**Kick-off: window cleaning robot with two sprayers**

A household brand wants a window cleaning robot to sell under its own name, and we will make it under contract. Its buyers live in flats with tall or fixed windows whose outer face they can't reach safely. The robot must work from one side of the glass, wet the pane ahead of it whichever way it runs, and wipe with a cloth that comes off for washing.

Needs:
- 60,000 a year.
- At most 280 x 280 mm, and 75 mm thick on the glass, lead and rope aside.
- At most 1.6 kg with water aboard.
- Vertical panes, dry or wet, at 3.5 m/min or more. It must turn back at frames from 3 mm deep and at the bare edge of frameless glass.
- At least 50 ml of water. The user sees the level and refills without tools. Spilt water must stay out of the electrics.
- Power from the brand's 24 V, 80 W adapter, whose 5.5 x 2.5 mm barrel plug has an M8 x 0.75 locking collar.
- In a power cut it stays on the glass for at least 15 minutes.
- The brand's 4 mm safety rope must hold a 1 m fall, taken as 300 N at the robot.
- Users pull it off the glass with one hand, suction or not: 95 N at the grip.
- A repair centre can change a clogged sprayer without replacing the housing.
- Cost leaving our dock: 42 euros, packed, adapter and rope included. Expect this to settle some arguments.

We have our own toolroom, moulding, pressing, final assembly and circuit board lines. Regular suppliers cover die casting, extrusion, sheet metal, turning and milling, gears, rubber, springs, wire forming, plating, painting, converted foams and textiles, motors, batteries and cable sets.

Please come back with a layout and its weak points, not only its strong ones.

## Design

**Staying on the glass and still moving**

1. *Suction.* Magnets need a partner behind the pane, and the brief allows one side only. I plan on 1.34 kg dry, an estimate by groups, and 60 g of water: 1.4 kg, or 13.7 N.

2. *Two tracks and a square pad.* Two turning pads would be simpler, but wet cloth must then carry the robot. At 81 N of suction and a friction of 0.21 it holds 17 N, against 15.7 N at the 1.6 kg limit, with almost nothing left for moving. Silicone tracks grip wet glass at about 0.48.

3. *Suction presses the tracks, not the cloth.* A closed floating plate would take the suction itself and leave the tracks with little. So the pad plate is an open frame on four sprung posts with 1.7 mm of float, and a thin EPDM lip seals it to the chassis.
   - The lip's mean line encloses about 0.020 m². At 3,000 Pa that puts 60 N on the chassis. Springs, probes and lip take about 9 N, so the tracks get 51 N.
   - With the air that creeps under the pad, the whole hold is about 0.027 m² x 3,000 Pa = 81 N. Pad and probes bear the other 30 N.
   - Dry: grip 0.8 x 51 = 41 N; need 13.7 + 0.35 x 30 = 24 N.
   - Wet: grip 0.48 x 51 = 24.5 N; need 13.7 + 0.21 x 30 = 20 N. This is the tightest case.
   - Ribs on the deck lead the load from the fan chamber to the track feet.

4. *Fan.* A 74 mm closed impeller at 20,000 rpm has a rim speed of 77 m/s. I estimate 3,600 Pa from it, and 3,000 Pa after leaks. A brushless motor with its own two ball bearings carries it. The exhaust passes over the motor and out at the sides.

5. *Power cut.* At full speed the fan draws 60 W, and a 14.8 V, 650 mAh pack lasts under 10 minutes. Slowed to 15,500 rpm it needs about 60 x 0.775³ = 28 W, with the logic 30 W or 2 A: 19 minutes. Suction falls to 1,800 Pa. Tracks and pad then hold 17.5 N wet against 13.7 N, with the robot standing still.

**Driving without sliding back**

6. *A worm, then two spur stages.* Spur gears alone would run back under the robot's weight and need a brake. The worm's lead angle is 4.9 degrees, which should lock in grease.
   - Ratio: 30 x (28/12) x (26/12) = 152. At 6,000 rpm the 20-tooth T5 pulley moves the belt 100 mm a turn: 66 mm/s.
   - Need: 12 N a track x 15.9 mm = 0.19 N m. Available: 4 mN m x 152 x 0.4 efficiency = 0.24 N m.
   - A turn on the spot takes an estimated 0.37 N m; the current limit allows 0.5. That puts 46 MPa of shear in the shaft's 3.8 mm end.
   - The shaft runs in two sintered bushes. Two saddles clamp the motor's can, so the worm keeps its centre distance.

7. *One track unit, used twice.* The left unit is the right one turned half round, so one set of tools makes both. The 42 euro aim also decides for brushed motors without encoders; motor current and a gyroscope on the main board are to show stall and heading.

**Finding both a frame and a bare edge**

8. *One sensor a corner for both.* Separate frame and edge switches would make eight sensors; the cost aim leaves four.
   - Each corner has a roller on a sprung arm, with a probe through its middle. A flag on the probe stands in a slotted optical switch while the tip rests on glass.
   - Past an edge the probe drops 3 mm; the flag leaves the beam after 2.
   - At a frame the arm swings, and about 1 mm at the roller takes the flag out sideways. The ears behind stand 2 mm back.
   - The arm spring asks 1.2 N at the roller. Two rollers stay inside the 4.5 N of spare wet grip.

**A grip over the fan**

9. *A bridge between two pockets.* A loop handle above the fan would need 56 mm for the fan housing, about 25 for fingers and 8 for the bar: 89 mm against 75. So the cover's middle is the handle, 59 mm wide, with a pocket 91 mm long on each side. Fingertips hook about 5 mm under its lips. A separate floor closes the pockets, since this undercut can't leave the cover's mould.

**Water at both ends, and nowhere else**

10. *Two tanks, no pump.* One tank with a pump needs hoses, valves and a bigger share of the cost. Instead each end has a tank of about 30 ml and a 16 mm piezo mesh disc. A felt and a wick should bring water to the disc whichever way up the robot runs.

11. *Spills and repair.* Foam rings, 2 mm thick and squeezed by 0.6, seal necks and level windows to the cover. The silicone nozzle pulls out, and a screwed cap frees the disc.

**Rope and wires**

12. *The rope ends in the chassis.* It runs through a stainless eye, and its knot sits in a well under the robot. At 300 N the moment above the bracing ribs is 300 x 18.4 = 5,500 N mm, about 16 MPa in the well's wall.

13. *Wires.* Twelve keyed plugs meet on the main board. Only four lead to the cover, with slack so that it can stand beside the chassis. No cable crosses a moving joint. The button pauses tracks and spray but leaves the fan running.

**Making**

- Housings, track frames and tanks: moulded ABS, mostly 1.8 to 2 mm thick, with draft and bosses for tapping screws. Slides form only the cover's nozzle holes with their snouts and the tanks' atomiser flanges.
- Pulleys, rollers, probes and two of the three gears: moulded acetal. The worm wheel's helical teeth are hobbed after moulding.
- Corner arms: PA6. Impeller, shroud and middle gear: PA6-GF30. Button, ring and lenses: PC.
- Drive shafts, idler axles, rope eye: turned stainless. Worms and impeller hub: turned brass.
- Motor plates: stamped galvanised steel, 1.5 mm.
- Springs: coiled stainless. Pad plate's lip: pressed EPDM. Plugs, nozzles, disc seals: pressed silicone. Pad, hook tape, felts, foams: die-cut.
- Bought: motors, belts, bushes, pins, discs, wicks, sensors, battery, socket, connectors, screws.

**Assembly**

1. Build the track units; tension each belt with two jack screws.
2. Weld and balance the impeller; fit it to the fan motor.
3. Build the four corners.
4. Fit rope eye, inlet grille and pad plate to the chassis.
5. Add fan, tracks, corners, sensors, main board and battery, then the frame.
6. Weld the tanks and fit their discs.
7. Load the cover with controls, grip floor, socket, tanks and nozzles.
8. Plug in its four leads and screw it on from below. Add tape, rope, pad and plugs.

For service the pad peels off, and the four cover screws are reached through holes in tape and plate.

**Check against the brief**

- Size: met, 248 x 248 x 65.3 mm on the glass, of 280 x 280 x 75 allowed.
- Mass: 1.4 kg with water, estimated; to be weighed.
- Speed: 66 mm/s or 3.96 m/min at the motors' rated load; to be tested, since the gears' efficiency is assumed and the belt's drag on its skid must still be added to the 0.19 N m.
- Climbing: to be tested. Grip is 1.7 times the need dry but only 1.2 times wet, on assumed frictions.
- Frames from 3 mm: the rollers reach them, starting 1 mm off the glass; sensing on wet glass is to be tested. Bare edges: to be tested.
- Water: met, about 60 ml against 50. Tool-free filling: met, the plugs pull out by their tabs. Spills: to be tested.
- Level: met, through lids of smoked, see-through ABS. With the robot upright, a window laid across its tank would show only a band 6 mm high. So each runs up its tank and shows 11 of 14 mm in front, 42 of 44 at the rear; the felts fill nearly all the rest.
- Wetting ahead: not met as drawn. There is a nozzle at each end, but the mist leaves parallel to the pane, 39.5 mm off it. Discs and nozzles must lean toward the glass, at an angle to be found by spraying panes. The discs' seats must then sink into the tanks, which have about 10 ml to spare, and the rear wick, the frame's lip and the slides for tanks and cover must follow.
- Washable cloth: met, it peels off.
- Adapter: its plug fits, but its power isn't shown to suffice. Fan 60, tracks 7.7, spray 3.6, charger 6 and logic 2.4 W make 80 W. With all of them on, a turn on the spot would reach 86 W for seconds. So the main board switches off charger and spray during such a turn: 86 - 6 - 3.6 = 76 W, with the fan's 60 W still to be measured. Straight runs leave under 1 W to spare: if the fan draws more, the charger must wait whenever the tracks run.
- Power cut: 19 minutes worked out for a new pack; to be tested on an aged one.
- Rope, 300 N: to be drop-tested.
- Grip, 95 N: 24 N a cover screw; the bridge is to be tested.
- Sprayer repair: met. With the cover off and the nozzle pulled, the tank unscrews, and two cap screws free the disc.
- Cost: not costed. Shared track tools, four sensors, no encoders and no pump serve it. Parts, labour, packing, adapter and rope must be priced against the 42 euros before release.
- 60,000 a year: not shown; mould cavities, cycle times and the pace of assembly are to be worked out.

Weak spots still open: the pad stops 10 mm short of the rollers' outer line, so a strip along frames stays unwiped, and more in the corners; the brand must be asked whether it can sell that. Without encoders a slipping track shows only indirectly; if current and gyroscope miss it on wet panes, encoders must come back. The worm's lock depends on friction and needs a test with vibration; if it creeps, the worm needs a smaller lead angle or the motor a brake.

design.py (build123d, millimetres) builds the pieces and their assembly, and ends with product, the parts list, where each made piece names the folder of its shop programs. Its other words: bodies: what moves as one, the first standing still; joins: how the copies of a body hold; joints: a tree, each at 0 in the pose drawn; stops: copies that meet at the end of a range; couples: gears, screws, belts and cables; followers: pushed along until they touch; springs: their two ends; cables: drawn only; order: each copy with the way it comes from, and how far; show: about six seconds of the product at work; stands: false if it is held, hung or bolted down; mounted: what a wall, door or bench holds; bends: pressed aside as the other moves; yearly: how many are made in a year; spec: the ratings, loads, sizes and flows of such a product; drives: what moves each axis. Part 1 of 3:

FILE: design.py
"""Square window cleaning robot with two sprayers.

Pieces are drawn in the robot's frame: X across, Y along the handle toward the button, Z out from the track faces.
"""
from functools import cache
from math import acos, atan2, cos, degrees, pi, radians, sin, sqrt, tan

from build123d import *


# General
SIZE, TOP = 248, 65
WALL, THIN, RIB, DRAFT, CORE_DRAFT = 2, 1.8, 1.2, 1, 0.7
ENDS = FRONT, REAR = 1, -1  # the button end and the power end
SIDES = (1, -1)
QUARTERS = ((1, 1), (-1, 1), (-1, -1), (1, -1))
BOSS, PILOT, CLEAR = 6.4, 2.3, 3.2  # for 2.9 tapping screws
SMALL_BOSS, SMALL_PILOT, SMALL_CLEAR = 5, 1.75, 2.5  # for 2.2 tapping screws
LEAD_IN, FOAM_T, FOAM_SQUEEZE = 0.3, 2, 0.6
WELD_RIDGE, WELD_SHEAR = (0.5, 0.35), 0.24  # an energy director's base and height, a shear joint's interference; both stand as moulded in what they melt into

# Top cover
COVER_HALF, COVER_R, SEAM_Z = 117, 18, 27
SHOULDER_HALF, SHOULDER_Z = 116.6, 49
BROW_HALF, BROW_Z = 111, 57
CROWN_X, CROWN_Y, CROWN_R = 70, {FRONT: 70.5, REAR: -51}, 12
EDGE_BLEND, CROWN_BLEND, RIM_BLEND = 2, 10, 1.2
BRIDGE_HALF, BRIDGE_DRAFT, LIP_Z = 29.5, 3, 60.5
POCKET_Y, POCKET_LENGTH, POCKET_Z = 4.5, 91, 47
POCKET_ROWS = ((53, 1, 7, POCKET_Z), (57, 0.6, 8, 55), (68, 0, 12, TOP))  # reach in X, lean of the ends, corner radius, height
RECESS_X, RECESS_Y, RECESS_Z, RECESS_HALF, RECESS_R = 35, -87.5, 46, 26, 10
RECESS_FLARE, RECESS_LEAN = 43, 32
SOCKET_AT, SOCKET_D, SOCKET_HEIGHT = (25.5, -97), 8, 5.5
ANCHOR_AT = (45, -97)
VENT_LENGTH, VENT_PITCH, VENT_X, VENT_WIDTH, VENT_Z = 23.5, 25, 112.8, 2.4, 46
FILL_AT = {FRONT: (20, 98), REAR: (35, -65)}
PLUG_LENGTH, PLUG_WIDTH, PLUG_T, PLUG_SEAT = 37.5, 20.5, 2.4, 2
TAB_REACH, TAB_WIDTH = 27, 10.5
DIMPLE_X, DIMPLE_WIDTH, DIMPLE_DEPTH = 26.5, 11.5, 3
WINDOW_AT, WINDOW_LENGTH, WINDOW_WIDTH = {FRONT: (-7, 97.15), REAR: (-28, -81.9)}, {FRONT: 13.7, REAR: 44.2}, 6  # they run up the tanks of the upright robot
BUTTON_Y, RING_SIDE, RING_R, CAP_SIDE = 54.5, 21.5, 4, 15
LENS_AT, LENS_D, LENS_SEAT = [(x, 82.5) for x in (-10, 0, 10)], 5, 59.8
NOZZLE_X, NOZZLE_Z, NOZZLE_D, NOZZLE_REACH, SNOUT_D, SNOUT_HEIGHT = -28, 39.5, 13, 118.6, 18, 1.6
TOWER_AT, TOWER_Z, TOWER_D = [(106 * i, 73 * j) for i, j in QUARTERS], 44, 11

# Handle floor
FLOOR_HALF, FLOOR_CHAMFER, HUMP_HALF, HUMP_END = 54.4, 1, 24.5, 39
FLOOR_SCREWS = [(45 * i, POCKET_Y + 52.5 * j) for i, j in QUARTERS]

# Frame
FRAME_HALF, FRAME_Z, FRAME_EDGE = 120.5, 11, 24
EAR_R, EAR_FLARE, EAR_LENGTH, EAR_WALL, ROLLER_PROUD = 8, 20, 12, 1.6, 2
EAR_Z, EAR_SLOPE, EAR_END = 28, 0.5, -7.2  # the top's height over the roller's axis, its fall outward, and where it runs out on the cover
LEDGE_HALF, LEDGE_LIP = 113.2, 2.5
LUG_AT = [(110 * i, 22 * j) for i, j in QUARTERS]

# Chassis
DECK_HALF, DECK_Z, DECK_RIM = 118.1, 13, 7.5
DECK_TOP = DECK_Z + WALL
GUIDE_AT, GUIDE_D, GUIDE_PLAY, GUIDE_Z = [(68 * i, 103 * j) for i, j in QUARTERS], 6, 0.8, 18
GIRDER, GIRDER_X, GIRDER_Y, GIRDER_Z, LOW_RIB_Z = 1.5, 55.6, 65.2, 27.6, 17.8
TRACK_WINDOWS = (75.3, 104.8, -61.8, 61.8), (57.6, 80, -38, 19), (66.5, 80, -54, 0)  # belt, worm gears, output gear
BATTERY_AT, BATTERY, CRADLE_HEIGHT = (-12, -80), (56, 50, 12), 7
PORT_AT, PORT_BORE, PORT_D = (15, 59), 8, 14
WELL_D, WELL_ROOF, WELL_TOP = 13, 3, RECESS_Z - WALL - 0.3
GRILLE_D, GRILLE_Z, GRILLE_HOLE, GRILLE_PITCH, GRILLE_RINGS, GRILLE_PCD = 64, 5.7, 3, 4.4, 5, 54

# Pad plate and pad
PLATE_HALF, PLATE_Z, PLATE_FLOAT, PLATE_CORNER = 118, 2.9, 1.7, 10.3
TAPE_T, HOOK_GRIP, TAPE_HALF, PAD_T, PAD_HALF, PAD_CORNER = 1.3, 0.5, 113.5, 3, 114, 20
PAD_TOP = PLATE_Z - TAPE_T + HOOK_GRIP
CAVITY, CAVITY_R, CAVITY_SWEEP = (96, 194), 12, 45  # one wide corner clears the rope's well, and the other balances it
LAND_WIDTH, LAND_Z, COAMING, COAMING_Z = 8.5, PAD_TOP - 0.3, 1.5, 9.9
SEAL_REACH, SEAL_SLEEVE, SEAL_PRELOAD = 7.5, 1, 0.3  # the lip is 0.8 thick
BELT_WINDOW, WHEEL_WINDOW = (76.5, 103.5, -62, 62), (65.5, 80, -55, -25)

# Corners; x and y run outward along the edges from the roller's axis
ROLLER_D, ROLLER_Z, ROLLER_WEB, ROLLER_WALL = 17, 1, 9.2, 1.5
TIP_D, TIP_Z, TIP_NOSE, TIP_CONE = 13.2, -3, 5, 33
CORNER_XY = (SIZE - ROLLER_D) / 2
PROBE_D, PROBE_PLAY, PROBE_DRAFT, PROBE_TRAVEL, PROBE_SPIGOT, PROBE_END, TIP_SEAT = 3.7, 0.2, 0.55, 3.8, 3.2, -0.8, 0.6
SLEEVE_D, SLEEVE_END, NOSE_D, NOSE_Z, RETAINER_D, RETAINER_T = 7.2, ROLLER_WEB - 0.2, 6, 6, 12, 0.3
PIVOT, POST_D, ARM_HUB_D, ARM_HUB_Z, ARM_PLAY, ARM_SWING = (-20, -6), 5.8, 9.2, 23.2, 0.2, 6
ARM_HEAD, ARM_WIDTH, ARM_T, STOP_AT, STOP_D = SLEEVE_D, 7, 4, (-36, -6), 4  # the head swings clear inside the frame's ear
BRANCH_X, BRANCH_WIDTH, FORK_Y = -9.5, 6.4, -25
ARM_CORES = ((-6.5, -2), (-13, -4)), ((-27, PIVOT[1]), (-30.5, PIVOT[1])), ((BRANCH_X, -8.5), (BRANCH_X, FORK_Y + 4))  # pockets in the underside
SENSOR_AT, SENSOR_Z, SENSOR_HOLES, SENSOR_FLANGE, BEAM_DROP = (PIVOT[0], -31), 32, 19, 3.1, 5.1
FLAG_WIDTH, FLAG_T, FLAG_LENGTH, FLAG_COVER, FLAG_TOP = 2.4, 1.6, 4, 1.3, SENSOR_Z - BEAM_DROP - 1
ARM_TOP, TIP_HUB_Z, RETAINER_Z = DECK_TOP + ARM_T, NOSE_Z - PROBE_TRAVEL, SLEEVE_END - RETAINER_T
SPRING_AT, SPRING_Z = (BRANCH_X - BRANCH_WIDTH / 2, -14.5), DECK_TOP + ARM_T / 2

# Springs: wire, outside diameter, active coils, free length, fitted length
PROBE_SPRING = (0.35, 7.4, 4, 12.5, RETAINER_Z - TIP_SEAT)
ARM_SPRING = (0.4, 4, 7, 15, 11)
PLATE_SPRING = (0.4, 9, 4, 15, DECK_Z - PLATE_Z - WALL)
BUTTON_SPRING = (0.4, 5.2, 3, 8.7, 6.2)

# Fan
IMPELLER_D, BLADES, BLADE_SWEEP, BLADE_Z, BLADE_HEIGHT, BLADE_SUNK, DISC_T = 74, 9, 55, 17.6, 5.4, 0.7, 1.6
HUB_D, HUB_Z, HUB_GROOVE, HUB_PRESS = 7, (19, 25), (6, 1.5), 0.02
INLET_D, EYE_D = 26, 30
CHAMBER_D, CHAMBER_Z, AIR_SLOT_R = 84, 28, 37
FAN_SCREWS = [(33.6 * i, 33.6 * j) for i, j in QUARTERS]
FAN_MOTOR_D, FAN_MOTOR_PCD, FAN_MOTOR_TOP, FAN_PILOT, FAN_SHAFT = 28, 20, 52, 10, 5
FAN_BASE = CHAMBER_Z + WALL
DRUM_Z, TURRET_D, TURRET_Z, VANES = 39, 39.6, 56, 6

# Track unit; x along the track, y up from the axles, z outward from the belt's middle
TRACK_X, AXLE_Z, AXLE_X = 90, 18, 40
BELT_WIDTH, BELT_PITCH, BELT_TOOTH, PULLEY_TEETH, PULLEY_R, PULLEY_HALF = 18, 5, 1.2, 20, 15.5, 9.3
PULLEY_GATE = Vector(PULLEY_R - 2, 0, PULLEY_HALF).rotate(Axis.Z, 180 / PULLEY_TEETH)  # on the rim's end, under a tooth
CHEEK, COLLAR, HUB_OUT = 10, 9.5, 14.3  # inner faces of carrier and guard, their thrust collars, and their hubs
CARRIER_BACK = -CHEEK - WALL
HOOD_R, SKIRT_Y = 20.6, -15
SHAFT_D, SEAT_D, FLAT_DEPTH, SHAFT_PLAY, BUSH_D, BUSH_LENGTH = 4, 6, 0.9, 0.04, 8, 4
KNURL_D, SEAT_HALF = 3.8, COLLAR - 0.2  # knurling raises the end by 0.15, and it still passes the bush
IDLER_D, IDLER_LENGTH, TAKE_UP, JACK_D, JACK_Z, JACK_TIP = 5, 33, 0.8, 3, 13.8, AXLE_X - 4.3
GUARD_POSTS, POST_CORE, POST_WEB = [(-12, 8), (12, 8)], 3.6, (-1.5, 0.5)
SHELL_SCREWS = [(-17, 23.3), (14, -2.7), (26, 31.2)]
FOOT_Y, CARRIER_FOOT, GUARD_FOOT = 5, (59, -18.5), (52, 18.5)
CLIP_X, CLIP_GAP = 36, 2.6
FINE, COARSE, PRESSURE_ANGLE, BACKLASH, SHIFT = 0.6, 0.8, 20, 0.06, 0.3
WHEEL_TEETH, PINION_TEETH, MIDDLE_TEETH, OUTPUT_TEETH = 30, 12, 28, 26
OUTPUT_SPAN, MIDDLE_SPAN, WHEEL_SPAN = (-20.6, -14.6), (-25, -21), (-29.2, -25.4)
GEAR_Y, GEAR_PIN, GEAR_PIN_SPAN, GEAR_DISH = 1.8, 2, (-32, -12), 1.8
MIDDLE_X = -AXLE_X + sqrt((COARSE * (PINION_TEETH + OUTPUT_TEETH) / 2) ** 2 - GEAR_Y ** 2)
WHEEL_X = MIDDLE_X + FINE * (PINION_TEETH + MIDDLE_TEETH) / 2
WORM_PITCH_D, WORM_LENGTH, WORM_ROOT_GAP, WORM_LEAD = 7, 12, 0.45, pi * FINE
WORM_Y, WORM_Z = GEAR_Y + (FINE * WHEEL_TEETH + WORM_PITCH_D) / 2, sum(WHEEL_SPAN) / 2
MOTOR_X, MOTOR_D, MOTOR_LENGTH, MOTOR_HOLES, MOTOR_PILOT, MOTOR_SHAFT = 2, 24.4, 30.8, 17, 6.4, 2  # 370 frame
WORM_START = MOTOR_X - WHEEL_X - WORM_LENGTH / 2
MOTOR_PLATE_T, MOTOR_PLATE_R, MOTOR_TAB, MOTOR_ROOM, SHELL_END = 1.5, 12.5, 8, 12.7, 33
SADDLES, SADDLE_R = (6, 29), MOTOR_D / 2 - 0.04

# Tanks and atomisers
TANK_Z, TANK_TOP, TANK_FACE = 28.3, 50.5, 104.6
TANK_ROOMS = {FRONT: [(-59, 50, 87, TANK_FACE)], REAR: [(-38.8, 50, -72.8, -57.2), (-38.8, -17.2, -TANK_FACE, -57.2)]}
TANK_RIMS = {FRONT: [*TANK_ROOMS[FRONT], (-13.6, 50, 87, 107.6)], REAR: [(-38.8, 52.4, -75, -53.8), TANK_ROOMS[REAR][1], (-35.5, -20.5, -107.6, -90)]}  # wider round necks and windows
TANK_SCREWS = {FRONT: [(-63, 96), (55, 96)], REAR: [(-43, -65), (56, -65), (-43, -92)]}
NECK_LENGTH, NECK_WIDTH, BEAD_DEPTH, BEAD_SQUEEZE = 22, 9.2, 3, 0.35
LID_TOP, GASKET_WIDTH = TANK_TOP + THIN, 3.2
PIEZO_D, PIEZO_T, PIEZO_SEAL_D, PIEZO_SEAL_T, PIEZO_SQUEEZE = 16, 0.7, 18.4, 3.6, 0.6
RIDGE_D, RIDGE_HEIGHT = 15, 0.8  # on the cap, over the disc's rim
FLANGE_D, FLANGE_HEIGHT, CLAMP_T, CLAMP_SCREWS, NOZZLE_SHANK = 21.6, 5.4, 2, [(12, -6.5), (-12, 6.5)], 11
NOZZLE_FOOT, NOZZLE_BORE, NOZZLE_BEAD = FLANGE_HEIGHT - 0.4, NOZZLE_D + 0.4, (14.6, 9.6)
WICK_D, WICK_LENGTH, LEAD_ANGLE = 8, {FRONT: 15.5, REAR: 45.5}, 200
FELT, FELT_AT = (80, 18, 2), {FRONT: (-4.5, 88.9), REAR: (5.5, -59.1)}  # on the wall that faces the atomiser
BREATHER_AT, BREATHER_D = {FRONT: (-48, 96), REAR: (0, -65)}, 2

# Boards
BOARD_T = 1.6
MAIN_AT, MAIN_SIZE, MAIN_Z = (0, 80), (108, 60), 20
PORT_SCREW = (26, 54)  # keeps the board on the port's seal when suction bends the deck
MAIN_SCREWS = [(49 * i, MAIN_AT[1] + 25 * j) for i, j in QUARTERS] + [PORT_SCREW]
GYROSCOPE_AT = (40, 98)  # near a screw, where the board hardly bends
PANEL_AT, PANEL_SIZE, PANEL_Z = (0, 64), (39, 44.6), 52.4
PANEL_TOP = PANEL_Z + BOARD_T
PANEL_SCREWS = [(15.6 * i, 60 + 14 * j) for i, j in QUARTERS]
SWITCH_BODY, SWITCH_HEIGHT, SWITCH_TRAVEL, BUTTON_GAP, BUTTON_STOP = 3.5, 5, 0.25, 0.4, 61.7
BUTTON_TRAVEL = BUTTON_GAP + SWITCH_TRAVEL
JST = {"PH": (2, 3.9, 4.5, 8), "XH": (2.5, 4.9, 5.8, 9.8), "VH": (3.96, 3.9, 8.5, 16.5)}  # pitch, added length, width, mated height
PLUGS = {  # series, poles, place on the main board
    "supply": ("VH", 2, (28, 66)), "battery": ("VH", 3, (-20, 56)), "fan": ("VH", 4, (0, 62)),
    "right motor": ("XH", 2, (40, 56)), "left motor": ("XH", 2, (-40, 56)),
    "front spray": ("PH", 2, (36, 78)), "rear spray": ("PH", 2, (-31.5, 56)), "panel": ("PH", 8, (-20, 78)),
    "corner 1": ("PH", 3, (47, 78)), "corner 2": ("PH", 3, (-47, 78)), "corner 3": ("PH", 3, (-47, 68)), "corner 4": ("PH", 3, (47, 68))}
PANEL_PLUG = (0, 70)

# Wires and the combs that hold them
WIRE_D, SPRAY_LEAD_D, COMB_HEIGHT, COMB_BARB = 1.8, 1.5, 3, 0.2
SUPPLY_X, SPRAY_LEAD_X, BATTERY_LEAD_X = 30, -34, -25
FLOOR_COMBS, FAN_COMBS = (-36, 2, 40), (-24, 24)

# Safety rope and its anchor
ROPE_D, KNOT_D, ANCHOR_D, ANCHOR_FLANGE, ANCHOR_SPIGOT, ROPE_BORE, ROPE_MOUTH = 4, 11, 12, 2, 8, 4.4, 1.5
ANCHOR_Z = WELL_TOP - WELL_ROOF - ANCHOR_FLANGE
ANCHOR_LENGTH = RECESS_Z - ANCHOR_Z

# Places
UPRIGHT = Pos(-TIP_Z, 0, SIZE / 2) * Plane.YZ.location
OVER = Rot(180, 0, 0)
HALF_TURNS = [Rot(0, 0, 0), Rot(0, 0, 180)]
TRACKS = [turn * Pos(TRACK_X, 0, AXLE_Z) * Plane.YZ.location for turn in HALF_TURNS]
CORNERS = [Pos(CORNER_XY * i, CORNER_XY * j) * Rot(0, 0, degrees(atan2(j, i))) for i, j in QUARTERS]
ARMS = [Pos(CORNER_XY * i, CORNER_XY * j) * Rot(0, 0, 90 - 90 * j) for i, j in QUARTERS]  # the second and the fourth are mirrored
SPRAYS = {end: Plane((NOZZLE_X, end * TANK_FACE, NOZZLE_Z), x_dir=(-end, 0, 0), z_dir=(0, end, 0)).location for end in ENDS}
MOTOR_PLACE = Plane((MOTOR_X, WORM_Y, WORM_Z), x_dir=(0, -1, 0), z_dir=(-1, 0, 0)).location
FAN_MOTOR_SCREWS, GRILLE_SCREWS = [[(pcd / 2 * cos(radians(a)), pcd / 2 * sin(radians(a))) for a in (30, 150, 270)] for pcd in (FAN_MOTOR_PCD, GRILLE_PCD)]


# Shared features

def drafted(outline, z0, z1, angle=DRAFT):
    """An outline extruded from z0 to z1; its walls lean inward toward z1 by the draft angle."""
    base = Plane.XY.offset(z0) if z1 > z0 else Plane((0, 0, z0), z_dir=(0, 0, -1))
    solids = []
    for face in outline.faces():
        with BuildPart() as prism:
            extrude(Pos(0, 0, z0) * face, amount=abs(z1 - z0), dir=base.z_dir)
            if angle:
                draft([f for f in prism.faces() if abs(f.normal_at().Z) < 0.5], base, angle)
        solids += prism.solids()
    return Compound(solids)


def post(d, z0, z1, angle=0.6):
    """A round boss or core pin of diameter d at z0, which narrows toward z1."""
    with BuildPart() as round_post:
        with BuildSketch(Plane.XZ):
            Polygon((0, z0), (d / 2, z0), (d / 2 - abs(z1 - z0) * tan(radians(angle)), z1), (0, z1), align=None)
        revolve(axis=Axis.Z)
    return round_post.part


def rod(d, z0, z1):
    return post(d, z0, z1, 0)


def seat(d, mouth, floor, angle=0):
    """A hole for a screw, pin or bush, with a lead-in at its mouth; with an angle it narrows toward its floor."""
    inward, narrow = LEAD_IN if floor > mouth else -LEAD_IN, d / 2 - abs(floor - mouth) * tan(radians(angle))
    with BuildPart() as hole:
        with BuildSketch(Plane.XZ):
            Polygon((0, mouth), (d / 2 + LEAD_IN, mouth), (d / 2, mouth + inward), (narrow, floor), (0, floor), align=None)
        revolve(axis=Axis.Z)
    return hole.part


def pilot_hole(d, mouth, floor):
    """A drafted hole for a tapping screw, of diameter d half way down."""
    return seat(d + abs(floor - mouth) * tan(radians(CORE_DRAFT)), mouth, floor, CORE_DRAFT)


def patch(*areas, r=0, inset=0):
    """Rectangles (x0, x1, y0, y1) joined into one outline with rounded corners."""
    with BuildSketch() as plan:
        for x0, x1, y0, y1 in areas:
            with Locations(((x0 + x1) / 2, (y0 + y1) / 2)):
                Rectangle(x1 - x0 - 2 * inset, y1 - y0 - 2 * inset)
        if r:
            fillet(plan.vertices(), r)
    return plan.sketch


def square(side, r):
    return patch((-side / 2, side / 2, -side / 2, side / 2), r=r)


def stadium(length, width):
    with BuildSketch() as plan:
        SlotOverall(length, width)
    return plan.sketch


def bar(start, end, width):
    """A round-ended bar between two points."""
    with BuildSketch() as plan:
        SlotCenterPoint((Vector(start) + Vector(end)) / 2, end, width)
    return plan.sketch


def stepped(rows):
    """A body ruled through rounded rectangles: half width, half length, corner radius, height, middle in Y."""
    with BuildPart() as body:
        for half_x, half_y, r, z, y in rows:
            with BuildSketch(Plane((0, y, z))):
                RectangleRounded(2 * half_x, 2 * half_y, r)
        loft(ruled=True)
    return body.part


def level(half, z):
    """A row of the housing whose corners are concentric with the cover's."""
    return half, half, COVER_R - COVER_HALF + half, z, 0


def slope(end, x, y):
    """The plane of the cover's slope at that end, with its origin over x, y."""
    fall = (TOP - BROW_Z) / (BROW_HALF - abs(CROWN_Y[end]))
    return Plane((x, y, TOP - fall * abs(y - CROWN_Y[end])), x_dir=(1, 0, 0), z_dir=(0, end * fall, 1))


def sunk(outline, plane, start, depth):
    """An outline on a slope, sunk along the mould's pull from start to depth under it."""
    with BuildPart() as prism:
        extrude(Pos(0, 0, -start) * (plane * outline), amount=depth - start, dir=(0, 0, -1))
    return prism.part


def girder(start, end, top):
    """A rib on the deck between two points."""
    span = Vector(end) - Vector(start)
    return Pos(start) * Rot(0, 0, degrees(atan2(span.Y, span.X))) * drafted(patch((0, span.length, -GIRDER / 2, GIRDER / 2)), DECK_TOP, top, 0.6)


def keyed(d, depth):
    """A round section with one flat."""
    with BuildSketch() as section:
        Circle(d / 2)
        with Locations((0, d - depth)):
            Rectangle(d, d, mode=Mode.SUBTRACT)
    return section.sketch


def vane(r0, r1, sweep_angle, width=RIB):
    """A curved blade from radius r0 to r1."""
    with BuildSketch() as blade:
        with BuildLine() as spine:
            ThreePointArc(*[Vector(r, 0).rotate(Axis.Z, sweep_angle * f) for r, f in ((r0, 0), ((r0 + r1) / 2, 0.6), (r1, 1))])
        SlotArc(spine.edges()[0], width)
    return blade.sketch


def comb(count, d):
    """Barbed fingers that hold so many wires, which run along Y."""
    r = d / 2 + 0.05
    side = [(r, 0), (r, d), (r - COMB_BARB, d + 0.3), (r + 0.1, COMB_HEIGHT)]
    with BuildPart() as fingers:
        with BuildSketch(Plane.XZ):
            Rectangle(count * (d + RIB) + RIB, COMB_HEIGHT, align=(Align.CENTER, Align.MIN))
            with GridLocations(d + RIB, 0, count, 1):
                Polygon(*side, *[(-x, z) for x, z in reversed(side)], align=None, mode=Mode.SUBTRACT)
        extrude(amount=2, both=True)
    return fingers.part


def in_corners(x, y):
    """The same point in all four corners."""
    return [(i * (CORNER_XY + x), j * (CORNER_XY + y)) for i, j in QUARTERS]


def swung(point, angle):
    """Where a point of a corner arm lies when the arm has given way by that angle."""
    return tuple((Vector(point) - Vector(PIVOT)).rotate(Axis.Z, -angle) + Vector(PIVOT))[:2]


# Top cover

@cache
def cover_body(inside=False):
    crown_half, crown_y = (CROWN_Y[FRONT] - CROWN_Y[REAR]) / 2, (CROWN_Y[FRONT] + CROWN_Y[REAR]) / 2
    if inside:
        return stepped([level(COVER_HALF - WALL, SEAM_Z), level(SHOULDER_HALF - WALL, SHOULDER_Z - 0.3 * WALL),
                        level(BROW_HALF - 0.6 * WALL, BROW_Z - 0.9 * WALL), (CROWN_X, crown_half, CROWN_R, TOP - WALL, crown_y)])
    with BuildPart() as body:
        add(stepped([level(COVER_HALF, SEAM_Z), level(SHOULDER_HALF, SHOULDER_Z), level(BROW_HALF, BROW_Z), (CROWN_X, crown_half, CROWN_R, TOP, crown_y)]))
        for z, blend in ((TOP, CROWN_BLEND), (BROW_Z, EDGE_BLEND), (SHOULDER_Z, EDGE_BLEND)):
            fillet([e for e in body.edges() if abs((e @ 0).Z - z) + abs((e @ 1).Z - z) < 0.01], blend)
    return body.part


def finger_pockets(grow=0):
    """The two pockets beside the bridge; with grow, the outside of their walls."""
    with BuildPart() as pockets:
        add(stepped([(x + 1.2 * grow, POCKET_LENGTH / 2 - lean + grow, r + grow, z, POCKET_Y) for x, lean, r, z in POCKET_ROWS]))
        add(drafted(patch((-BRIDGE_HALF, BRIDGE_HALF, -SIZE, SIZE)), TOP, POCKET_Z, -BRIDGE_DRAFT), mode=Mode.SUBTRACT)
    return pockets.part


def power_recess(grow=0):
    """The recess for lead and rope, with its own chamfer at the edge; with grow, the outside of its walls."""
    low, lean, flare = SEAM_Z + WALL, tan(radians(RECESS_LEAN)), tan(radians(RECESS_FLARE))
    steep = (BROW_Z - SHOULDER_Z) / (SHOULDER_HALF - BROW_HALF)
    with BuildPart() as recess:
        for z in (RECESS_Z - 12, TOP + 1):
            out = (z - RECESS_Z) * lean + grow / cos(radians(RECESS_LEAN))
            half, back = RECESS_HALF + out * tan(radians(45 - RECESS_FLARE / 2)), RECESS_Y + out
            mouth = half + (back + SIZE / 2) * flare
            with BuildSketch(Plane((RECESS_X, 0, z))) as plan:
                Polygon((half, back), (-half, back), (-mouth, -SIZE / 2), (mouth, -SIZE / 2), align=None)
                fillet(plan.vertices().group_by(Axis.Y)[-1], RECESS_R + out)
        loft(ruled=True)
        edge_y, floor = -BROW_HALF + 0.5 * grow, RECESS_Z - grow
        with BuildSketch(Plane.YZ):
            Polygon((0, floor), (edge_y, floor), (edge_y - (floor - low) / steep, low), (0, low), align=None)
        extrude(amount=SIZE, both=True, mode=Mode.SUBTRACT)
    return recess.part


def plug_plan(grow=0):
    with BuildSketch() as plan:
        SlotOverall(PLUG_LENGTH + 2 * grow, PLUG_WIDTH + 2 * grow)
        add(patch((0, TAB_REACH, -TAB_WIDTH / 2, TAB_WIDTH / 2), r=2 + grow, inset=-grow))
    return plan.sketch


def dimple_plan(grow=0):
    return patch((DIMPLE_X - DIMPLE_WIDTH / 2, DIMPLE_X + DIMPLE_WIDTH / 2, -PLUG_WIDTH / 2, PLUG_WIDTH / 2), r=2.5 + grow, inset=-grow)


def window_plan(end, grow=0):
    return patch((-WINDOW_WIDTH / 2, WINDOW_WIDTH / 2, -WINDOW_LENGTH[end] / 2, WINDOW_LENGTH[end] / 2), r=2.2 + grow, inset=-grow)


def neck_plan(grow=0):
    return stadium(NECK_LENGTH + 2 * grow, NECK_WIDTH + 2 * grow)


def plug_place(end):
    """The floor of a fill plug's seat."""
    return Pos(0, 0, -PLUG_SEAT) * slope(end, *FILL_AT[end]).location


def neck_at(end):
    """The upright fill neck stands round the bead of the leaning plug."""
    return tuple((plug_place(end) * Pos(0, 0, -BEAD_DEPTH)).position)[:2]


def window_room(end):
    """The room in a level window, whose roof follows the cover's slope; it also parts the lid's tongue."""
    with BuildPart() as room:
        add(Pos(WINDOW_AT[end]) * drafted(window_plan(end, -1.2), TANK_TOP - 1.5, TOP, 0.6))
        split(bisect_by=slope(end, *FILL_AT[end]).offset(-THIN), keep=Keep.BOTTOM)
    return room.part


def tank_holes(grow=0, angle=0.6):
    """The holes for fill necks and level windows; with grow, the collars round them that press on the gaskets."""
    return [Pos(place) * drafted(plan, LID_TOP + FOAM_T - FOAM_SQUEEZE, TOP, -angle) for end in ENDS
            for place, plan in ((neck_at(end), neck_plan(THIN + 0.3 + grow)), (WINDOW_AT[end], window_plan(end, 0.2 + grow)))]


@cache
def cover_room():
    """The room under the cover, less the walls of its pockets and seats."""
    with BuildPart() as room:
        add(cover_body(inside=True))
        add([finger_pockets(WALL), power_recess(WALL)], mode=Mode.SUBTRACT)
        for end, (x, y) in FILL_AT.items():
            add(sunk(plug_plan(THIN), slope(end, x, y), 1, PLUG_SEAT + THIN), mode=Mode.SUBTRACT)
            add(sunk(dimple_plan(THIN - 0.2), slope(end, x, y), 1, DIMPLE_DEPTH + THIN), mode=Mode.SUBTRACT)
        add(tank_holes(1.5, DRAFT), mode=Mode.SUBTRACT)
        with Locations(*LENS_AT):
            add(rod(LENS_D + 3, LENS_SEAT, TOP), mode=Mode.SUBTRACT)
    return room.part


def cover_bosses():
    """Each boss under the cover: place, height of its end, height of its hole's floor, diameter, pilot hole."""
    return ([(p, TOWER_Z, BROW_Z - 1, BOSS, PILOT) for p in TOWER_AT]
            + [(p, POCKET_Z, TOP - WALL, BOSS, PILOT) for p in FLOOR_SCREWS]
            + [(p, PANEL_TOP, TOP - WALL - 0.5, SMALL_BOSS, SMALL_PILOT) for p in PANEL_SCREWS]
            + [(p, TANK_TOP, slope(end, *p).origin.Z - WALL - (DIMPLE_DEPTH - 0.2) * (end == REAR and p[0] > 0), SMALL_BOSS, SMALL_PILOT) for end in ENDS for p in TANK_SCREWS[end]])


def snout(end):
    wall = SHOULDER_HALF - TANK_FACE
    return SPRAYS[end] * post(SNOUT_D, wall, wall + SNOUT_HEIGHT + 0.2, 40)


def make_top_cover():
    lip = patch((BRIDGE_HALF - WALL, BRIDGE_HALF + 1, -POCKET_LENGTH / 2 - 1, POCKET_LENGTH / 2 + 1))
    vent = lambda reach, inset: patch((VENT_X, reach, -VENT_LENGTH / 2, VENT_LENGTH / 2), inset=inset)
    vents = [side * Pos(0, y) for side in HALF_TURNS for y in (-VENT_PITCH, 0, VENT_PITCH)]
    with BuildPart() as cover:
        add(cover_body())
        # Power recess and finger pockets, with blended rims
        for hollow in (power_recess(), finger_pockets()):
            add(hollow, mode=Mode.SUBTRACT)
            skins = [Compound(body.shells()) for body in (hollow, cover_body())]
            fillet([e for e in cover.edges(Select.LAST) if all(skin.distance_to(e @ 0.5) < 0.01 for skin in skins)], RIM_BLEND)
        add(cover_room(), mode=Mode.SUBTRACT)
        # Bridge lips and nozzle snouts
        add([Pos(0, POCKET_Y) * side * drafted(lip, TOP - WALL + 0.5, LIP_Z, 0) - finger_pockets() for side in HALF_TURNS] + [snout(end) for end in ENDS])
        # Ribs under the bridge, and screw bosses
        add([drafted(patch((x - RIB / 2, x + RIB / 2, -POCKET_LENGTH / 2 - 3, POCKET_LENGTH / 2 + 11 if abs(x) > RING_SIDE - 1 else BUTTON_Y - RING_SIDE / 2 - 2.2)), TOP - 1, LIP_Z, 0)
             for x in (-21, -9, 0, 9, 21)])
        add([Pos(place) * post(d, end_z, floor + 0.6, -0.6) for place, end_z, floor, d, pilot in cover_bosses()])
        add([Pos(place) * pilot_hole(pilot, end_z, floor) for place, end_z, floor, d, pilot in cover_bosses()], mode=Mode.SUBTRACT)
        # Plug seats with finger dimples, holes for the fill necks, and level windows
        add([sunk(plan, slope(end, *FILL_AT[end]), -1, depth) for end in ENDS for plan, depth in ((plug_plan(0.25), PLUG_SEAT), (dimple_plan(), DIMPLE_DEPTH))], mode=Mode.SUBTRACT)
        add(tank_holes(), mode=Mode.SUBTRACT)
        # Button, and countersunk indicators
        add([Pos(0, BUTTON_Y) * drafted(square(RING_SIDE + 0.2, RING_R + 0.1), TOP - WALL, TOP, 0),
             *[Pos(place) * rod(LENS_D + 0.2, LENS_SEAT, TOP) for place in LENS_AT],
             *[slope(FRONT, *place).location * post(LENS_D + 3, 0.5, -1.2, 45) for place in LENS_AT]], mode=Mode.SUBTRACT)
        # Socket, rope anchor and nozzles
        add([*[Pos(place) * rod(d + 0.3, RECESS_Z - WALL, RECESS_Z) for place, d in ((SOCKET_AT, SOCKET_D), (ANCHOR_AT, ANCHOR_SPIGOT))],
             *[spray * rod(NOZZLE_BORE, COVER_HALF - TANK_FACE - 2 * WALL, NOZZLE_REACH - TANK_FACE) for spray in SPRAYS.values()]], mode=Mode.SUBTRACT)
        # Three vents in each side chamfer: a notch, and a slot through its floor
        for plan, z in ((vent(SIZE / 2, 0), SHOULDER_Z + 0.3), (vent(VENT_X + VENT_WIDTH, 0.1), VENT_Z)):
            add([place * drafted(plan, z, BROW_Z, -DRAFT) for place in vents], mode=Mode.SUBTRACT)
    return cover.part


def hump(inset=0):
    """The ridge under the bridge that covers the fan motor."""
    reach = POCKET_LENGTH / 2 + WALL + 1 + inset
    with BuildPart() as ridge:
        with BuildSketch(Plane.XZ.offset(-POCKET_Y)) as section:
            half, top = HUMP_HALF - inset, LIP_Z - 0.3 - inset
            Polygon((-half, POCKET_Z - WALL), (half, POCKET_Z - WALL), (half - 0.4, top), (0.4 - half, top), align=None)
            fillet(section.vertices().group_by(Axis.Y)[-1], 3 - inset)
        extrude(amount=reach + 1, both=True)
    return ridge.part


def make_handle_floor():
    reach = POCKET_LENGTH / 2 + WALL + 1
    plan = patch((-FLOOR_HALF, FLOOR_HALF, POCKET_Y - reach, POCKET_Y + reach), r=8)
    with BuildPart() as floor:
        add(hump())
        add(drafted(plan, POCKET_Z - WALL, TOP), mode=Mode.INTERSECT)
        add(drafted(plan, POCKET_Z - WALL, POCKET_Z))
        # Chamfers clear the track motors' shells
        chamfer([e for e in floor.edges().group_by(Axis.Z)[0].filter_by(Axis.Y) if abs(e.center().X) > FLOOR_HALF - 1], FLOOR_CHAMFER)
        for x, y in FLOOR_SCREWS:
            add(Pos(x, y + (-3 if y > 0 else 3)) * Rot(0, 0, 90) * drafted(stadium(14, 8), POCKET_Z - WALL, POCKET_Z, 0))
        # Fins close the pockets' ends under the bridge
        for y in (POCKET_Y - reach + 1.8, POCKET_Y + reach - 1.8):
            add(drafted(patch((-BRIDGE_HALF, BRIDGE_HALF, y - 1, y + 1)), POCKET_Z, LIP_Z - 1.3, 0.6))
        add(hump(WALL), mode=Mode.SUBTRACT)
        # Room for the button board
        add(drafted(patch((3.4 - HUMP_HALF, HUMP_HALF - 3.4, HUMP_END, SIZE), r=2), POCKET_Z, TOP, -DRAFT), mode=Mode.SUBTRACT)
        with Locations(*FLOOR_SCREWS):
            add(rod(CLEAR, POCKET_Z - WALL, POCKET_Z), mode=Mode.SUBTRACT)
        # Combs, so that the supply wires and the rear spray lead come down with the cover
        add([Pos(x, y, POCKET_Z - WALL) * OVER * comb(count, d) for x, count, d in ((SUPPLY_X, 2, WIRE_D), (SPRAY_LEAD_X, 1, SPRAY_LEAD_D)) for y in FLOOR_COMBS])
    return floor.part


# Frame

def ear(inset=0):
    """A corner ear over the roller, with x along the diagonal; with inset, the room in it."""
    r, flare, back = EAR_R - inset, radians(EAR_FLARE), sqrt(2) * (EAR_R + ROLLER_PROUD - ROLLER_D / 2)
    touch = (r * sin(flare), r * cos(flare))
    root = (-EAR_LENGTH - inset, touch[1] + (EAR_LENGTH + inset + touch[0]) * tan(flare))
    with BuildSketch() as plan:
        with BuildLine():
            ThreePointArc((touch[0], -touch[1]), (r, 0), touch)
            Polyline(touch, root, (root[0], -root[1]), (touch[0], -touch[1]))
        make_face()
    with BuildPart() as body:
        add(drafted(Pos(-back, 0) * plan.sketch, DECK_TOP, SEAM_Z + 6))
        split(bisect_by=Plane((0, 0, EAR_Z - 1.12 * inset), z_dir=(EAR_SLOPE, 0, 1)), keep=Keep.BOTTOM)
        if not inset:
            fillet([e for e in body.faces().filter_by(Plane((0, 0, 0), z_dir=(EAR_SLOPE, 0, 1))).edges() if e.center().X > -EAR_LENGTH / 2 - back], RIM_BLEND)
        add(drafted(patch((-SIZE, EAR_END + 2 * inset, -SIZE, SIZE)), SEAM_Z - (WALL if inset else 0), TOP, DRAFT), mode=Mode.SUBTRACT)
    return body.part


def roller_rooms():
    """The middles of the rooms that the rollers sweep as their arms give way."""
    return in_corners(*swung((0, 0), ARM_SWING / 2))


@cache
def frame_room():
    inner, under = FRAME_HALF - WALL, SEAM_Z - WALL
    with BuildPart() as room:
        add([corner * ear(EAR_WALL) for corner in CORNERS])
        add(stepped([level(COVER_HALF + EAR_WALL, under), level(COVER_HALF + EAR_WALL + 0.2, SEAM_Z + 8)]), mode=Mode.SUBTRACT)
        add(stepped([(inner, inner, 12, FRAME_Z, 0), (inner - 0.2, inner - 0.2, 11.8, FRAME_EDGE - 0.8, 0), (COVER_HALF - 0.6, COVER_HALF - 0.6, 9.9, under, 0)]))
        add([Pos(place) * post(2 * PLATE_CORNER, FRAME_Z, DECK_TOP, DRAFT) for place in roller_rooms()])
    return room.part


def make_frame():
    edge, under = FRAME_HALF - 0.2, SEAM_Z - WALL
    with BuildPart() as frame:
        add([corner * ear() for corner in CORNERS])
        add(stepped([level(COVER_HALF + 0.15, SEAM_Z), level(COVER_HALF + 0.3, SEAM_Z + 8)]), mode=Mode.SUBTRACT)
        add(stepped([(FRAME_HALF, FRAME_HALF, 9, FRAME_Z, 0), (edge, edge, 8.8, FRAME_EDGE, 0), (COVER_HALF + 0.3, COVER_HALF + 0.3, 5.8, SEAM_Z, 0)]))
        # The lip that locates the cover
        add(stepped([level(COVER_HALF - WALL - 0.25, SEAM_Z), level(COVER_HALF - WALL - 0.45, SEAM_Z + LEDGE_LIP)]))
        add(frame_room(), mode=Mode.SUBTRACT)
        add(stepped([level(LEDGE_HALF, under), level(LEDGE_HALF + 0.1, SEAM_Z + LEDGE_LIP)]), mode=Mode.SUBTRACT)
        # Screw lugs
        for x, y in LUG_AT:
            add(Pos(x + (1.2 if x > 0 else -1.2), y) * drafted(patch((-4.8, 4.8, -4, 4), r=2), under, SEAM_Z, 0))
            add(Pos(x, y) * rod(CLEAR, under, SEAM_Z), mode=Mode.SUBTRACT)
    return frame.part


# Chassis

def track_feet():
    """Where the feet of both track units are screwed down."""
    return [tuple((track * Pos(x * side, FOOT_Y, z)).position)[:2] for track in TRACKS for x, z in (CARRIER_FOOT, GUARD_FOOT) for side in SIDES]


def deck_plan(half, corner_r):
    with BuildSketch() as plan:
        Rectangle(2 * half, 2 * half)
        with Locations(*roller_rooms()):
            Circle(corner_r, mode=Mode.SUBTRACT)
    return plan.sketch


def sensor_screws():
    return [place for side in SIDES for place in in_corners(SENSOR_AT[0], SENSOR_AT[1] + side * SENSOR_HOLES / 2)]


def spring_pocket():
    """The seat of a corner arm's spring, which joins the sensor's boss."""
    x, y, half = SPRING_AT[0] - ARM_SPRING[4], SPRING_AT[1], ARM_SPRING[1] / 2 + 0.2
    with BuildPart() as pocket:
        with Locations((CORNER_XY, CORNER_XY)):
            add(drafted(patch((x - THIN, x + 2.7, y - half - 2.8, y + half + 1.3), r=0.5), DECK_TOP, ARM_TOP + 0.5))
            add(drafted(patch((x, x + 4, y - half, y + half)), DECK_TOP, ARM_TOP + 0.5, -0.6), mode=Mode.SUBTRACT)
    return pocket.part


def rope_well():
    """The room for the rope's knot, open to the underside."""
    return Pos(ANCHOR_AT) * post(WELL_D, DECK_Z, WELL_TOP - WELL_ROOF)


def make_chassis():
    rim_top = DECK_TOP + DECK_RIM
    with BuildPart() as chassis:
        add(drafted(deck_plan(DECK_HALF, PLATE_CORNER + 1.5), DECK_Z, rim_top))
        add(drafted(square(2 * (DECK_HALF - THIN), 1), DECK_TOP, rim_top, -DRAFT), mode=Mode.SUBTRACT)
        # Fan chamber with its inlet
        add(post(CHAMBER_D + 2 * WALL + 0.4, DECK_TOP, CHAMBER_Z))
        add(post(CHAMBER_D, CHAMBER_Z, DECK_TOP), mode=Mode.SUBTRACT)
        add(post(EYE_D - 1.4, DECK_TOP, BLADE_Z))
        add(post(INLET_D + 0.4, DECK_Z, BLADE_Z, 3), mode=Mode.SUBTRACT)
        # Girders lead the suction load from the chamber to the track feet, and on to the rim
        foot_x, foot_y, under_foot = TRACK_X + CARRIER_FOOT[1], CARRIER_FOOT[0], AXLE_Z + FOOT_Y - 0.5
        ledge, rim = LEDGE_HALF - 1, DECK_HALF - 1
        for i, j in QUARTERS:
            root, end = Vector(FAN_SCREWS[0][0] * i, FAN_SCREWS[0][1] * j), Vector(foot_x * i, foot_y * j)
            knee = root + (end - root) * ((GIRDER_X - abs(root.X)) / (foot_x - abs(root.X)))
            tower = Vector(TOWER_AT[0][0] * i, TOWER_AT[0][1] * j)
            add([girder(root, root + (end - root) * 0.84, GIRDER_Z), girder(knee, end, under_foot), girder(end, (end.X, GIRDER_Y * j), under_foot),
                 girder(knee, (knee.X, ledge * j), GIRDER_Z - 0.2), girder(knee, (knee.X, rim * j), rim_top - 0.2),
                 girder((knee.X, GIRDER_Y * j), (tower.X, GIRDER_Y * j), GIRDER_Z), girder((knee.X, GIRDER_Y * j), (rim * i, GIRDER_Y * j), rim_top - 0.2),
                 girder((tower.X - 16 * i, GIRDER_Y * j), tower, GIRDER_Z - 0.2), girder(tower, (rim * i, tower.Y), rim_top - 0.2)])
        add([girder((x, -GIRDER_Y), (x, GIRDER_Y), LOW_RIB_Z) for x in (-GIRDER_X, GIRDER_X)])
        add([girder((-GIRDER_X, y), (GIRDER_X, y), LOW_RIB_Z) for y in (MAIN_AT[1] - 7, MAIN_AT[1] + 12, ANCHOR_AT[1])])
        # Screw bosses; webs tie those of the fan to its chamber
        with PolarLocations(0, 4, 45):
            add(drafted(patch((CHAMBER_D / 2 + 1, sqrt(2) * FAN_SCREWS[0][0], -2.2, 2.2)), DECK_TOP, CHAMBER_Z))
        for places, top, d, pilot in ((FAN_SCREWS, CHAMBER_Z, BOSS, PILOT), (LUG_AT, SEAM_Z - WALL, BOSS, PILOT), (track_feet(), AXLE_Z + FOOT_Y, BOSS, PILOT),
                                      (sensor_screws(), SENSOR_Z, BOSS, PILOT), (in_corners(*PIVOT), ARM_HUB_Z + ARM_PLAY, POST_D, PILOT), (MAIN_SCREWS, MAIN_Z, SMALL_BOSS, SMALL_PILOT)):
            with Locations(*places):
                add(post(d, DECK_TOP, top))
                add(pilot_hole(pilot, top, DECK_TOP - 0.6), mode=Mode.SUBTRACT)
        with Locations(*GRILLE_SCREWS):
            add(post(SMALL_BOSS, DECK_Z, GRILLE_Z + THIN))
            add(pilot_hole(SMALL_PILOT, GRILLE_Z + THIN, DECK_Z), mode=Mode.SUBTRACT)
        # Hollow towers for the cover's screws
        with Locations(*TOWER_AT):
            add(post(TOWER_D, DECK_TOP, TOWER_Z))
            add([post(TOWER_D - 2 * THIN, DECK_Z, TOWER_Z - WALL), rod(CLEAR, TOWER_Z - WALL, TOWER_Z)], mode=Mode.SUBTRACT)
        # Guides of the pad plate
        with Locations(*GUIDE_AT):
            add(post(GUIDE_D + 4, DECK_TOP, GUIDE_Z))
            add(seat(GUIDE_D + GUIDE_PLAY, DECK_Z, GUIDE_Z), mode=Mode.SUBTRACT)
        # Stop pegs and spring pockets of the corner arms
        with Locations(*in_corners(*STOP_AT)):
            add(rod(STOP_D, DECK_TOP, ARM_TOP - 1))
        with Locations(*HALF_TURNS):
            add([spring_pocket(), spring_pocket().mirror(Plane.YZ)])
        # Battery cradle, open toward the leads
        x, y = BATTERY[0] / 2 + 0.3, BATTERY[1] / 2 + 0.3
        with Locations(BATTERY_AT):
            add(drafted(patch((-x, x, -y, y), r=2.5, inset=-1.5), DECK_TOP, DECK_TOP + CRADLE_HEIGHT))
            add(drafted(patch((-x, x, -y, y), (BATTERY_LEAD_X - BATTERY_AT[0] - 5, BATTERY_LEAD_X - BATTERY_AT[0] + 5, 0, y + 4), r=0.6), DECK_TOP, DECK_TOP + CRADLE_HEIGHT, -DRAFT), mode=Mode.SUBTRACT)
        # Pressure port, which opens into the cavity outside the grille
        with Locations(PORT_AT):
            add(post(PORT_D, DECK_TOP, MAIN_Z - FOAM_T + FOAM_SQUEEZE))
            add([post(PORT_BORE, MAIN_Z, DECK_TOP), rod(2, DECK_Z, DECK_TOP)], mode=Mode.SUBTRACT)
        # The rope's well, braced along the rope's pull and to the girder beside it
        x, y = ANCHOR_AT
        add([Pos(x, y) * post(WELL_D + 2 * WALL + 0.4, DECK_TOP, WELL_TOP), girder((x, y), (GIRDER_X, y), GIRDER_Z - 0.4),
             girder((x, y + 20), (x, -ledge), GIRDER_Z), girder((x, y), (x, -rim), rim_top - 0.2)])
        add([rope_well(), Pos(x, y) * seat(ANCHOR_SPIGOT - 0.08, WELL_TOP - WELL_ROOF, WELL_TOP)], mode=Mode.SUBTRACT)
        # Track windows
        with Locations(*HALF_TURNS):
            add(drafted(patch(*TRACK_WINDOWS, r=0.6), DECK_Z, DECK_TOP, 0), mode=Mode.SUBTRACT)
    return chassis.part


def make_inlet_grille():  # fast to the deck, so that its loss of pressure lifts nothing that floats
    top, rim = GRILLE_Z + THIN, DECK_Z - 0.2
    with BuildPart() as grille:
        add(post(GRILLE_D, rim, GRILLE_Z, 2))
        fillet(grille.edges().group_by(Axis.Z)[0], 1.5)
        add(post(GRILLE_D - 2 * THIN, rim, top, 2), mode=Mode.SUBTRACT)
        for ring in range(GRILLE_RINGS + 1):
            with PolarLocations(ring * GRILLE_PITCH, max(1, 6 * ring)):
                add(rod(GRILLE_HOLE, GRILLE_Z, top), mode=Mode.SUBTRACT)
        with Locations(*GRILLE_SCREWS):
            add(rod(SMALL_CLEAR, GRILLE_Z, top), mode=Mode.SUBTRACT)
    return grille.part


# Pad plate and pad

def cavity_plan(grow=0):
    with BuildSketch() as plan:
        Rectangle(CAVITY[0] + 2 * grow, CAVITY[1] + 2 * grow)
        corners = plan.vertices()
        for corner in corners:
            fillet(plan.vertices().sort_by_distance(corner)[0], grow + (CAVITY_R if corner.X * corner.Y > 0 else CAVITY_SWEEP))
    return plan.sketch


def round_cavity(*profile):
    """A body ruled through the cavity's outline: distance from it, height."""
    with BuildPart() as body:
        for out, z in profile:
            with BuildSketch(Plane.XY.offset(z)):
                add(cavity_plan(out))
        loft(ruled=True)
    return body.part


def plate_room():
    return drafted(deck_plan(PLATE_HALF - THIN, PLATE_CORNER + THIN), DECK_Z - PLATE_FLOAT, PLATE_Z + WALL)

def make_pad_plate():  # an open frame: the cavity reaches from the glass to the deck
    floor, rim_top, gutter = PLATE_Z + WALL, DECK_Z - PLATE_FLOAT, LAND_Z + WALL
    with BuildPart() as plate:
        add(drafted(deck_plan(PLATE_HALF, PLATE_CORNER), rim_top, PLATE_Z))
        add(plate_room(), mode=Mode.SUBTRACT)
        # Round the cavity: a land that seals on the pad's back inside the hook tape, and a coaming for the seal
        add(drafted(cavity_plan(LAND_WIDTH), PLATE_Z, LAND_Z, 10))
        add(drafted(cavity_plan(LAND_WIDTH - WALL), floor, gutter, 10), mode=Mode.SUBTRACT)
        add(drafted(cavity_plan(COAMING + 0.1), gutter, COAMING_Z, 0.6))
        add(drafted(cavity_plan(), COAMING_Z, LAND_Z, 0.6), mode=Mode.SUBTRACT)
        # Guide posts, track openings, and holes for the driver and the rope's knot
        with Locations(*GUIDE_AT):
            add([post(GUIDE_D + 0.2, floor, GUIDE_Z), post(PLATE_SPRING[1] - 1.1, floor, floor + 2, 5)])
            add(pilot_hole(PILOT, GUIDE_Z, floor), mode=Mode.SUBTRACT)
        with Locations(*HALF_TURNS):
            add(drafted(patch(BELT_WINDOW, WHEEL_WINDOW, r=1.5), PLATE_Z, floor, 0), mode=Mode.SUBTRACT)
        with Locations(*TOWER_AT):
            add(rod(TOWER_D - 3, PLATE_Z, floor), mode=Mode.SUBTRACT)
        add(Pos(ANCHOR_AT) * rod(WELL_D, PLATE_Z, floor), mode=Mode.SUBTRACT)
    return plate.part


def pad_plan(half, cavity_grow):
    with BuildSketch() as plan:
        add(deck_plan(half, PAD_CORNER))
        fillet(plan.vertices(), 3)
        add(cavity_plan(cavity_grow), mode=Mode.SUBTRACT)
        with Locations(*HALF_TURNS):
            add(patch(BELT_WINDOW, r=1.5), mode=Mode.SUBTRACT)
    return plan.sketch


def make_hook_tape():
    with BuildPart() as tape:
        extrude(pad_plan(TAPE_HALF, LAND_WIDTH + 0.3), amount=TAPE_T)
        # Once the pad is off, the driver reaches the cover's screws, and the rope's knot can be drawn out
        with Locations(*TOWER_AT):
            add(rod(TOWER_D - 3, 0, TAPE_T), mode=Mode.SUBTRACT)
        extrude(bar(ANCHOR_AT, (0, CAVITY_SWEEP - CAVITY[1] / 2), WELL_D), amount=TAPE_T, mode=Mode.SUBTRACT)
    return tape.part


def make_microfibre_pad():
    with BuildPart() as pad:
        extrude(pad_plan(PAD_HALF, 0), amount=PAD_T)
    return pad.part


def seal_bowl():
    return round_cavity((COAMING, LAND_Z + WALL), (COAMING, COAMING_Z), (SEAL_REACH - 0.5, DECK_Z + SEAL_PRELOAD))


def make_cavity_seal():  # a sleeve stretched over the coaming, with a thin flaring lip that the outside air presses to the deck
    sleeve, top = COAMING + SEAL_SLEEVE, DECK_Z + SEAL_PRELOAD
    with BuildPart() as seal:
        add(round_cavity((sleeve, LAND_Z + WALL), (sleeve, COAMING_Z - 0.35), (SEAL_REACH, top - 0.65), (SEAL_REACH, top)))
        add(seal_bowl(), mode=Mode.SUBTRACT)
    return seal.part


def make_port_seal():
    with BuildPart() as seal:
        with BuildSketch():
            Circle(PORT_D / 2 + 0.1)
            Circle(PORT_BORE / 2, mode=Mode.SUBTRACT)
        extrude(amount=FOAM_T)
    return seal.part


def make_battery_pad():
    with BuildPart() as pad:
        with BuildSketch():
            RectangleRounded(BATTERY[0] - 6, BATTERY[1] - 6, 3)
        extrude(amount=FOAM_T)
    return pad.part


# Corners

def pivot_bore():
    return Pos(PIVOT) * seat(POST_D + ARM_PLAY, DECK_TOP, ARM_HUB_Z, 0.6)


def probe_bore():
    return seat(PROBE_D + PROBE_PLAY, ARM_TOP, NOSE_Z, PROBE_DRAFT)


def make_corner_arm():  # it swings on one post, and gives way along the tracks
    stop_far, lug = swung(STOP_AT, -ARM_SWING), (BRANCH_WIDTH - FLAG_WIDTH) / 2 - 0.1
    with BuildPart() as arm:
        # Link, heel with the slot for the stop peg, and the branch for spring and fork
        with BuildSketch(Plane.XY.offset(DECK_TOP)):
            Circle(ARM_HEAD / 2)
            add([bar((0, 0), PIVOT, ARM_WIDTH), bar(PIVOT, STOP_AT, ARM_WIDTH), bar(STOP_AT, stop_far, STOP_D + 2 * WALL),
                 patch((SPRING_AT[0], BRANCH_X + BRANCH_WIDTH / 2, FORK_Y - 3, PIVOT[1] / 2), r=0.8)])
            with Locations((Vector(STOP_AT) + Vector(stop_far)) / 2):
                SlotOverall((Vector(STOP_AT) - Vector(stop_far)).length + STOP_D, STOP_D + 0.4, 90 + ARM_SWING / 2, mode=Mode.SUBTRACT)
        extrude(amount=ARM_T)
        add([drafted(bar(start, end, ARM_WIDTH - 2 * THIN), DECK_TOP, ARM_TOP - THIN, 2) for start, end in ARM_CORES], mode=Mode.SUBTRACT)
        # Hub, and the sleeve that carries the roller and guides the probe
        add([Pos(PIVOT) * rod(ARM_HUB_D, DECK_TOP, ARM_TOP), Pos(PIVOT) * post(ARM_HUB_D, ARM_TOP, ARM_HUB_Z), post(SLEEVE_D, DECK_TOP, SLEEVE_END), rod(NOSE_D, NOSE_Z, SLEEVE_END)])
        chamfer(arm.edges().group_by(Axis.Z)[0], LEAD_IN)
        add([pivot_bore(), probe_bore()], mode=Mode.SUBTRACT)
        # A fork keeps the probe's flag from turning
        with Locations(*[(BRANCH_X + side * (BRANCH_WIDTH - lug) / 2, FORK_Y) for side in SIDES]):
            add(drafted(patch((-lug / 2, lug / 2, -2, 2)), ARM_TOP, ARM_TOP + PROBE_TRAVEL + FLAG_T, 0.6))
        # The spring's peg
        add(Pos(*SPRING_AT, SPRING_Z) * Rot(0, -90, 0) * post(ARM_SPRING[1] - 1, 0, 3, 5))
    return arm.part


def make_mirrored_corner_arm():
    with BuildPart() as arm:
        add(make_corner_arm())
        mirror(about=Plane.YZ, mode=Mode.REPLACE)
    return arm.part


def make_roller():
    top, bore, room = DECK_TOP - 0.3, SLEEVE_D + 0.2, ROLLER_D - 2 * ROLLER_WALL
    with BuildPart() as roller:
        add(post(ROLLER_D, top, ROLLER_Z))
        fillet(roller.edges().group_by(Axis.Z)[0], 0.9)
        chamfer(roller.edges().group_by(Axis.Z)[-1], 0.4)
        # Cored from both ends round a hub
        add([post(room, ROLLER_Z, ROLLER_WEB), post(room - 0.2, top, ROLLER_WEB + THIN, 2)], mode=Mode.SUBTRACT)
        add(post(bore + 3.2, ROLLER_WEB + THIN, top, 2))
        add(rod(bore, ROLLER_WEB, top), mode=Mode.SUBTRACT)
    return roller.part


def make_roller_retainer():
    with BuildPart() as ring:
        with BuildSketch():
            Circle(RETAINER_D / 2)
            Circle(NOSE_D / 2 - 0.04, mode=Mode.SUBTRACT)
            with PolarLocations(NOSE_D / 2, 6):
                SlotOverall(3, 0.8, mode=Mode.SUBTRACT)
        extrude(amount=RETAINER_T)
    return ring.part


def make_probe():
    knee, elbow, edge = (BRANCH_X, BRANCH_X), (BRANCH_X, SENSOR_AT[1]), SENSOR_AT[0] + FLAG_COVER
    blade = lambda end: patch((edge - FLAG_LENGTH, end, SENSOR_AT[1] - FLAG_T / 2, SENSOR_AT[1] + FLAG_T / 2))
    with BuildPart() as probe:
        add([post(PROBE_D, ARM_TOP, TIP_HUB_Z, PROBE_DRAFT), rod(PROBE_SPIGOT, PROBE_END, TIP_HUB_Z)])
        chamfer(probe.edges().group_by(Axis.Z)[0], 0.1)
        with BuildSketch(Plane.XY.offset(ARM_TOP)):
            Circle(PROBE_D / 2 + 0.45)
            add([bar((0, 0), knee, FLAG_WIDTH), bar(knee, elbow, FLAG_WIDTH), blade(BRANCH_X)])
        extrude(amount=FLAG_T)
        # The flag stands in the beam only while the tip is pushed in and the arm is out
        add(drafted(blade(edge), ARM_TOP + FLAG_T, FLAG_TOP, 0.6))
    return probe.part


def make_mirrored_probe():
    with BuildPart() as probe:
        add(make_probe())
        mirror(about=Plane.YZ, mode=Mode.REPLACE)
    return probe.part


def tip_flank():
    """Where the tip's cone leaves its round nose, and where it ends."""
    cone = radians(TIP_CONE)
    r, z = TIP_NOSE * sin(cone), TIP_Z + TIP_NOSE * (1 - cos(cone))
    return (r, z), (TIP_D / 2, z + (TIP_D / 2 - r) * tan(cone))


def make_probe_tip():  # the flat cone rides back up over the edge of a pane
    (start, end), r, top = tip_flank(), TIP_D / 2, ROLLER_Z + 2
    with BuildPart() as tip:
        with BuildSketch(Plane.XZ):
            with BuildLine():
                RadiusArc((0, TIP_Z), start, -TIP_NOSE)
                Polyline(start, end, (r - 0.1, top), (r - 1.5, top), (r - 1.7, TIP_SEAT), (0, TIP_SEAT), (0, TIP_Z))
            make_face()
        revolve(axis=Axis.Z)
        # Hub for the spring, with a shear joint for the probe
        add(post(NOSE_D + 0.3, TIP_SEAT, TIP_HUB_Z))
        add([seat(PROBE_SPIGOT + 0.05, TIP_HUB_Z, PROBE_END + 1.2), rod(PROBE_SPIGOT - WELD_SHEAR, PROBE_END, TIP_HUB_Z)], mode=Mode.SUBTRACT)
    return tip.part


def make_spring(wire, outer, coils, free, fitted):
    with BuildPart() as spring:
        with BuildSketch():
            Circle(outer / 2)
            Circle(outer / 2 - wire, mode=Mode.SUBTRACT)
        extrude(amount=fitted)
    return spring.part


def make_probe_spring():
    return make_spring(*PROBE_SPRING)


def make_arm_spring():
    return make_spring(*ARM_SPRING)


def make_plate_spring():
    return make_spring(*PLATE_SPRING)


def make_button_spring():
    return make_spring(*BUTTON_SPRING)


def make_corner_sensor():  # slotted optical switch, hanging from its flange
    with BuildPart() as sensor:
        with BuildSketch():
            SlotOverall(24.5, 6.3, rotation=90)
            with Locations((0, SENSOR_HOLES / 2), (0, -SENSOR_HOLES / 2)):
                Circle(CLEAR / 2, mode=Mode.SUBTRACT)
        extrude(amount=SENSOR_FLANGE)
        with BuildSketch():
            Rectangle(6.3, 11.9)
            Rectangle(6.3, 3.1, mode=Mode.SUBTRACT)
        extrude(amount=-7.7)
    return sensor.part


# Fan

def blade_plan(width=RIB):
    return vane(EYE_D / 2 + 1.9, IMPELLER_D / 2 - 1.6, BLADE_SWEEP, width)
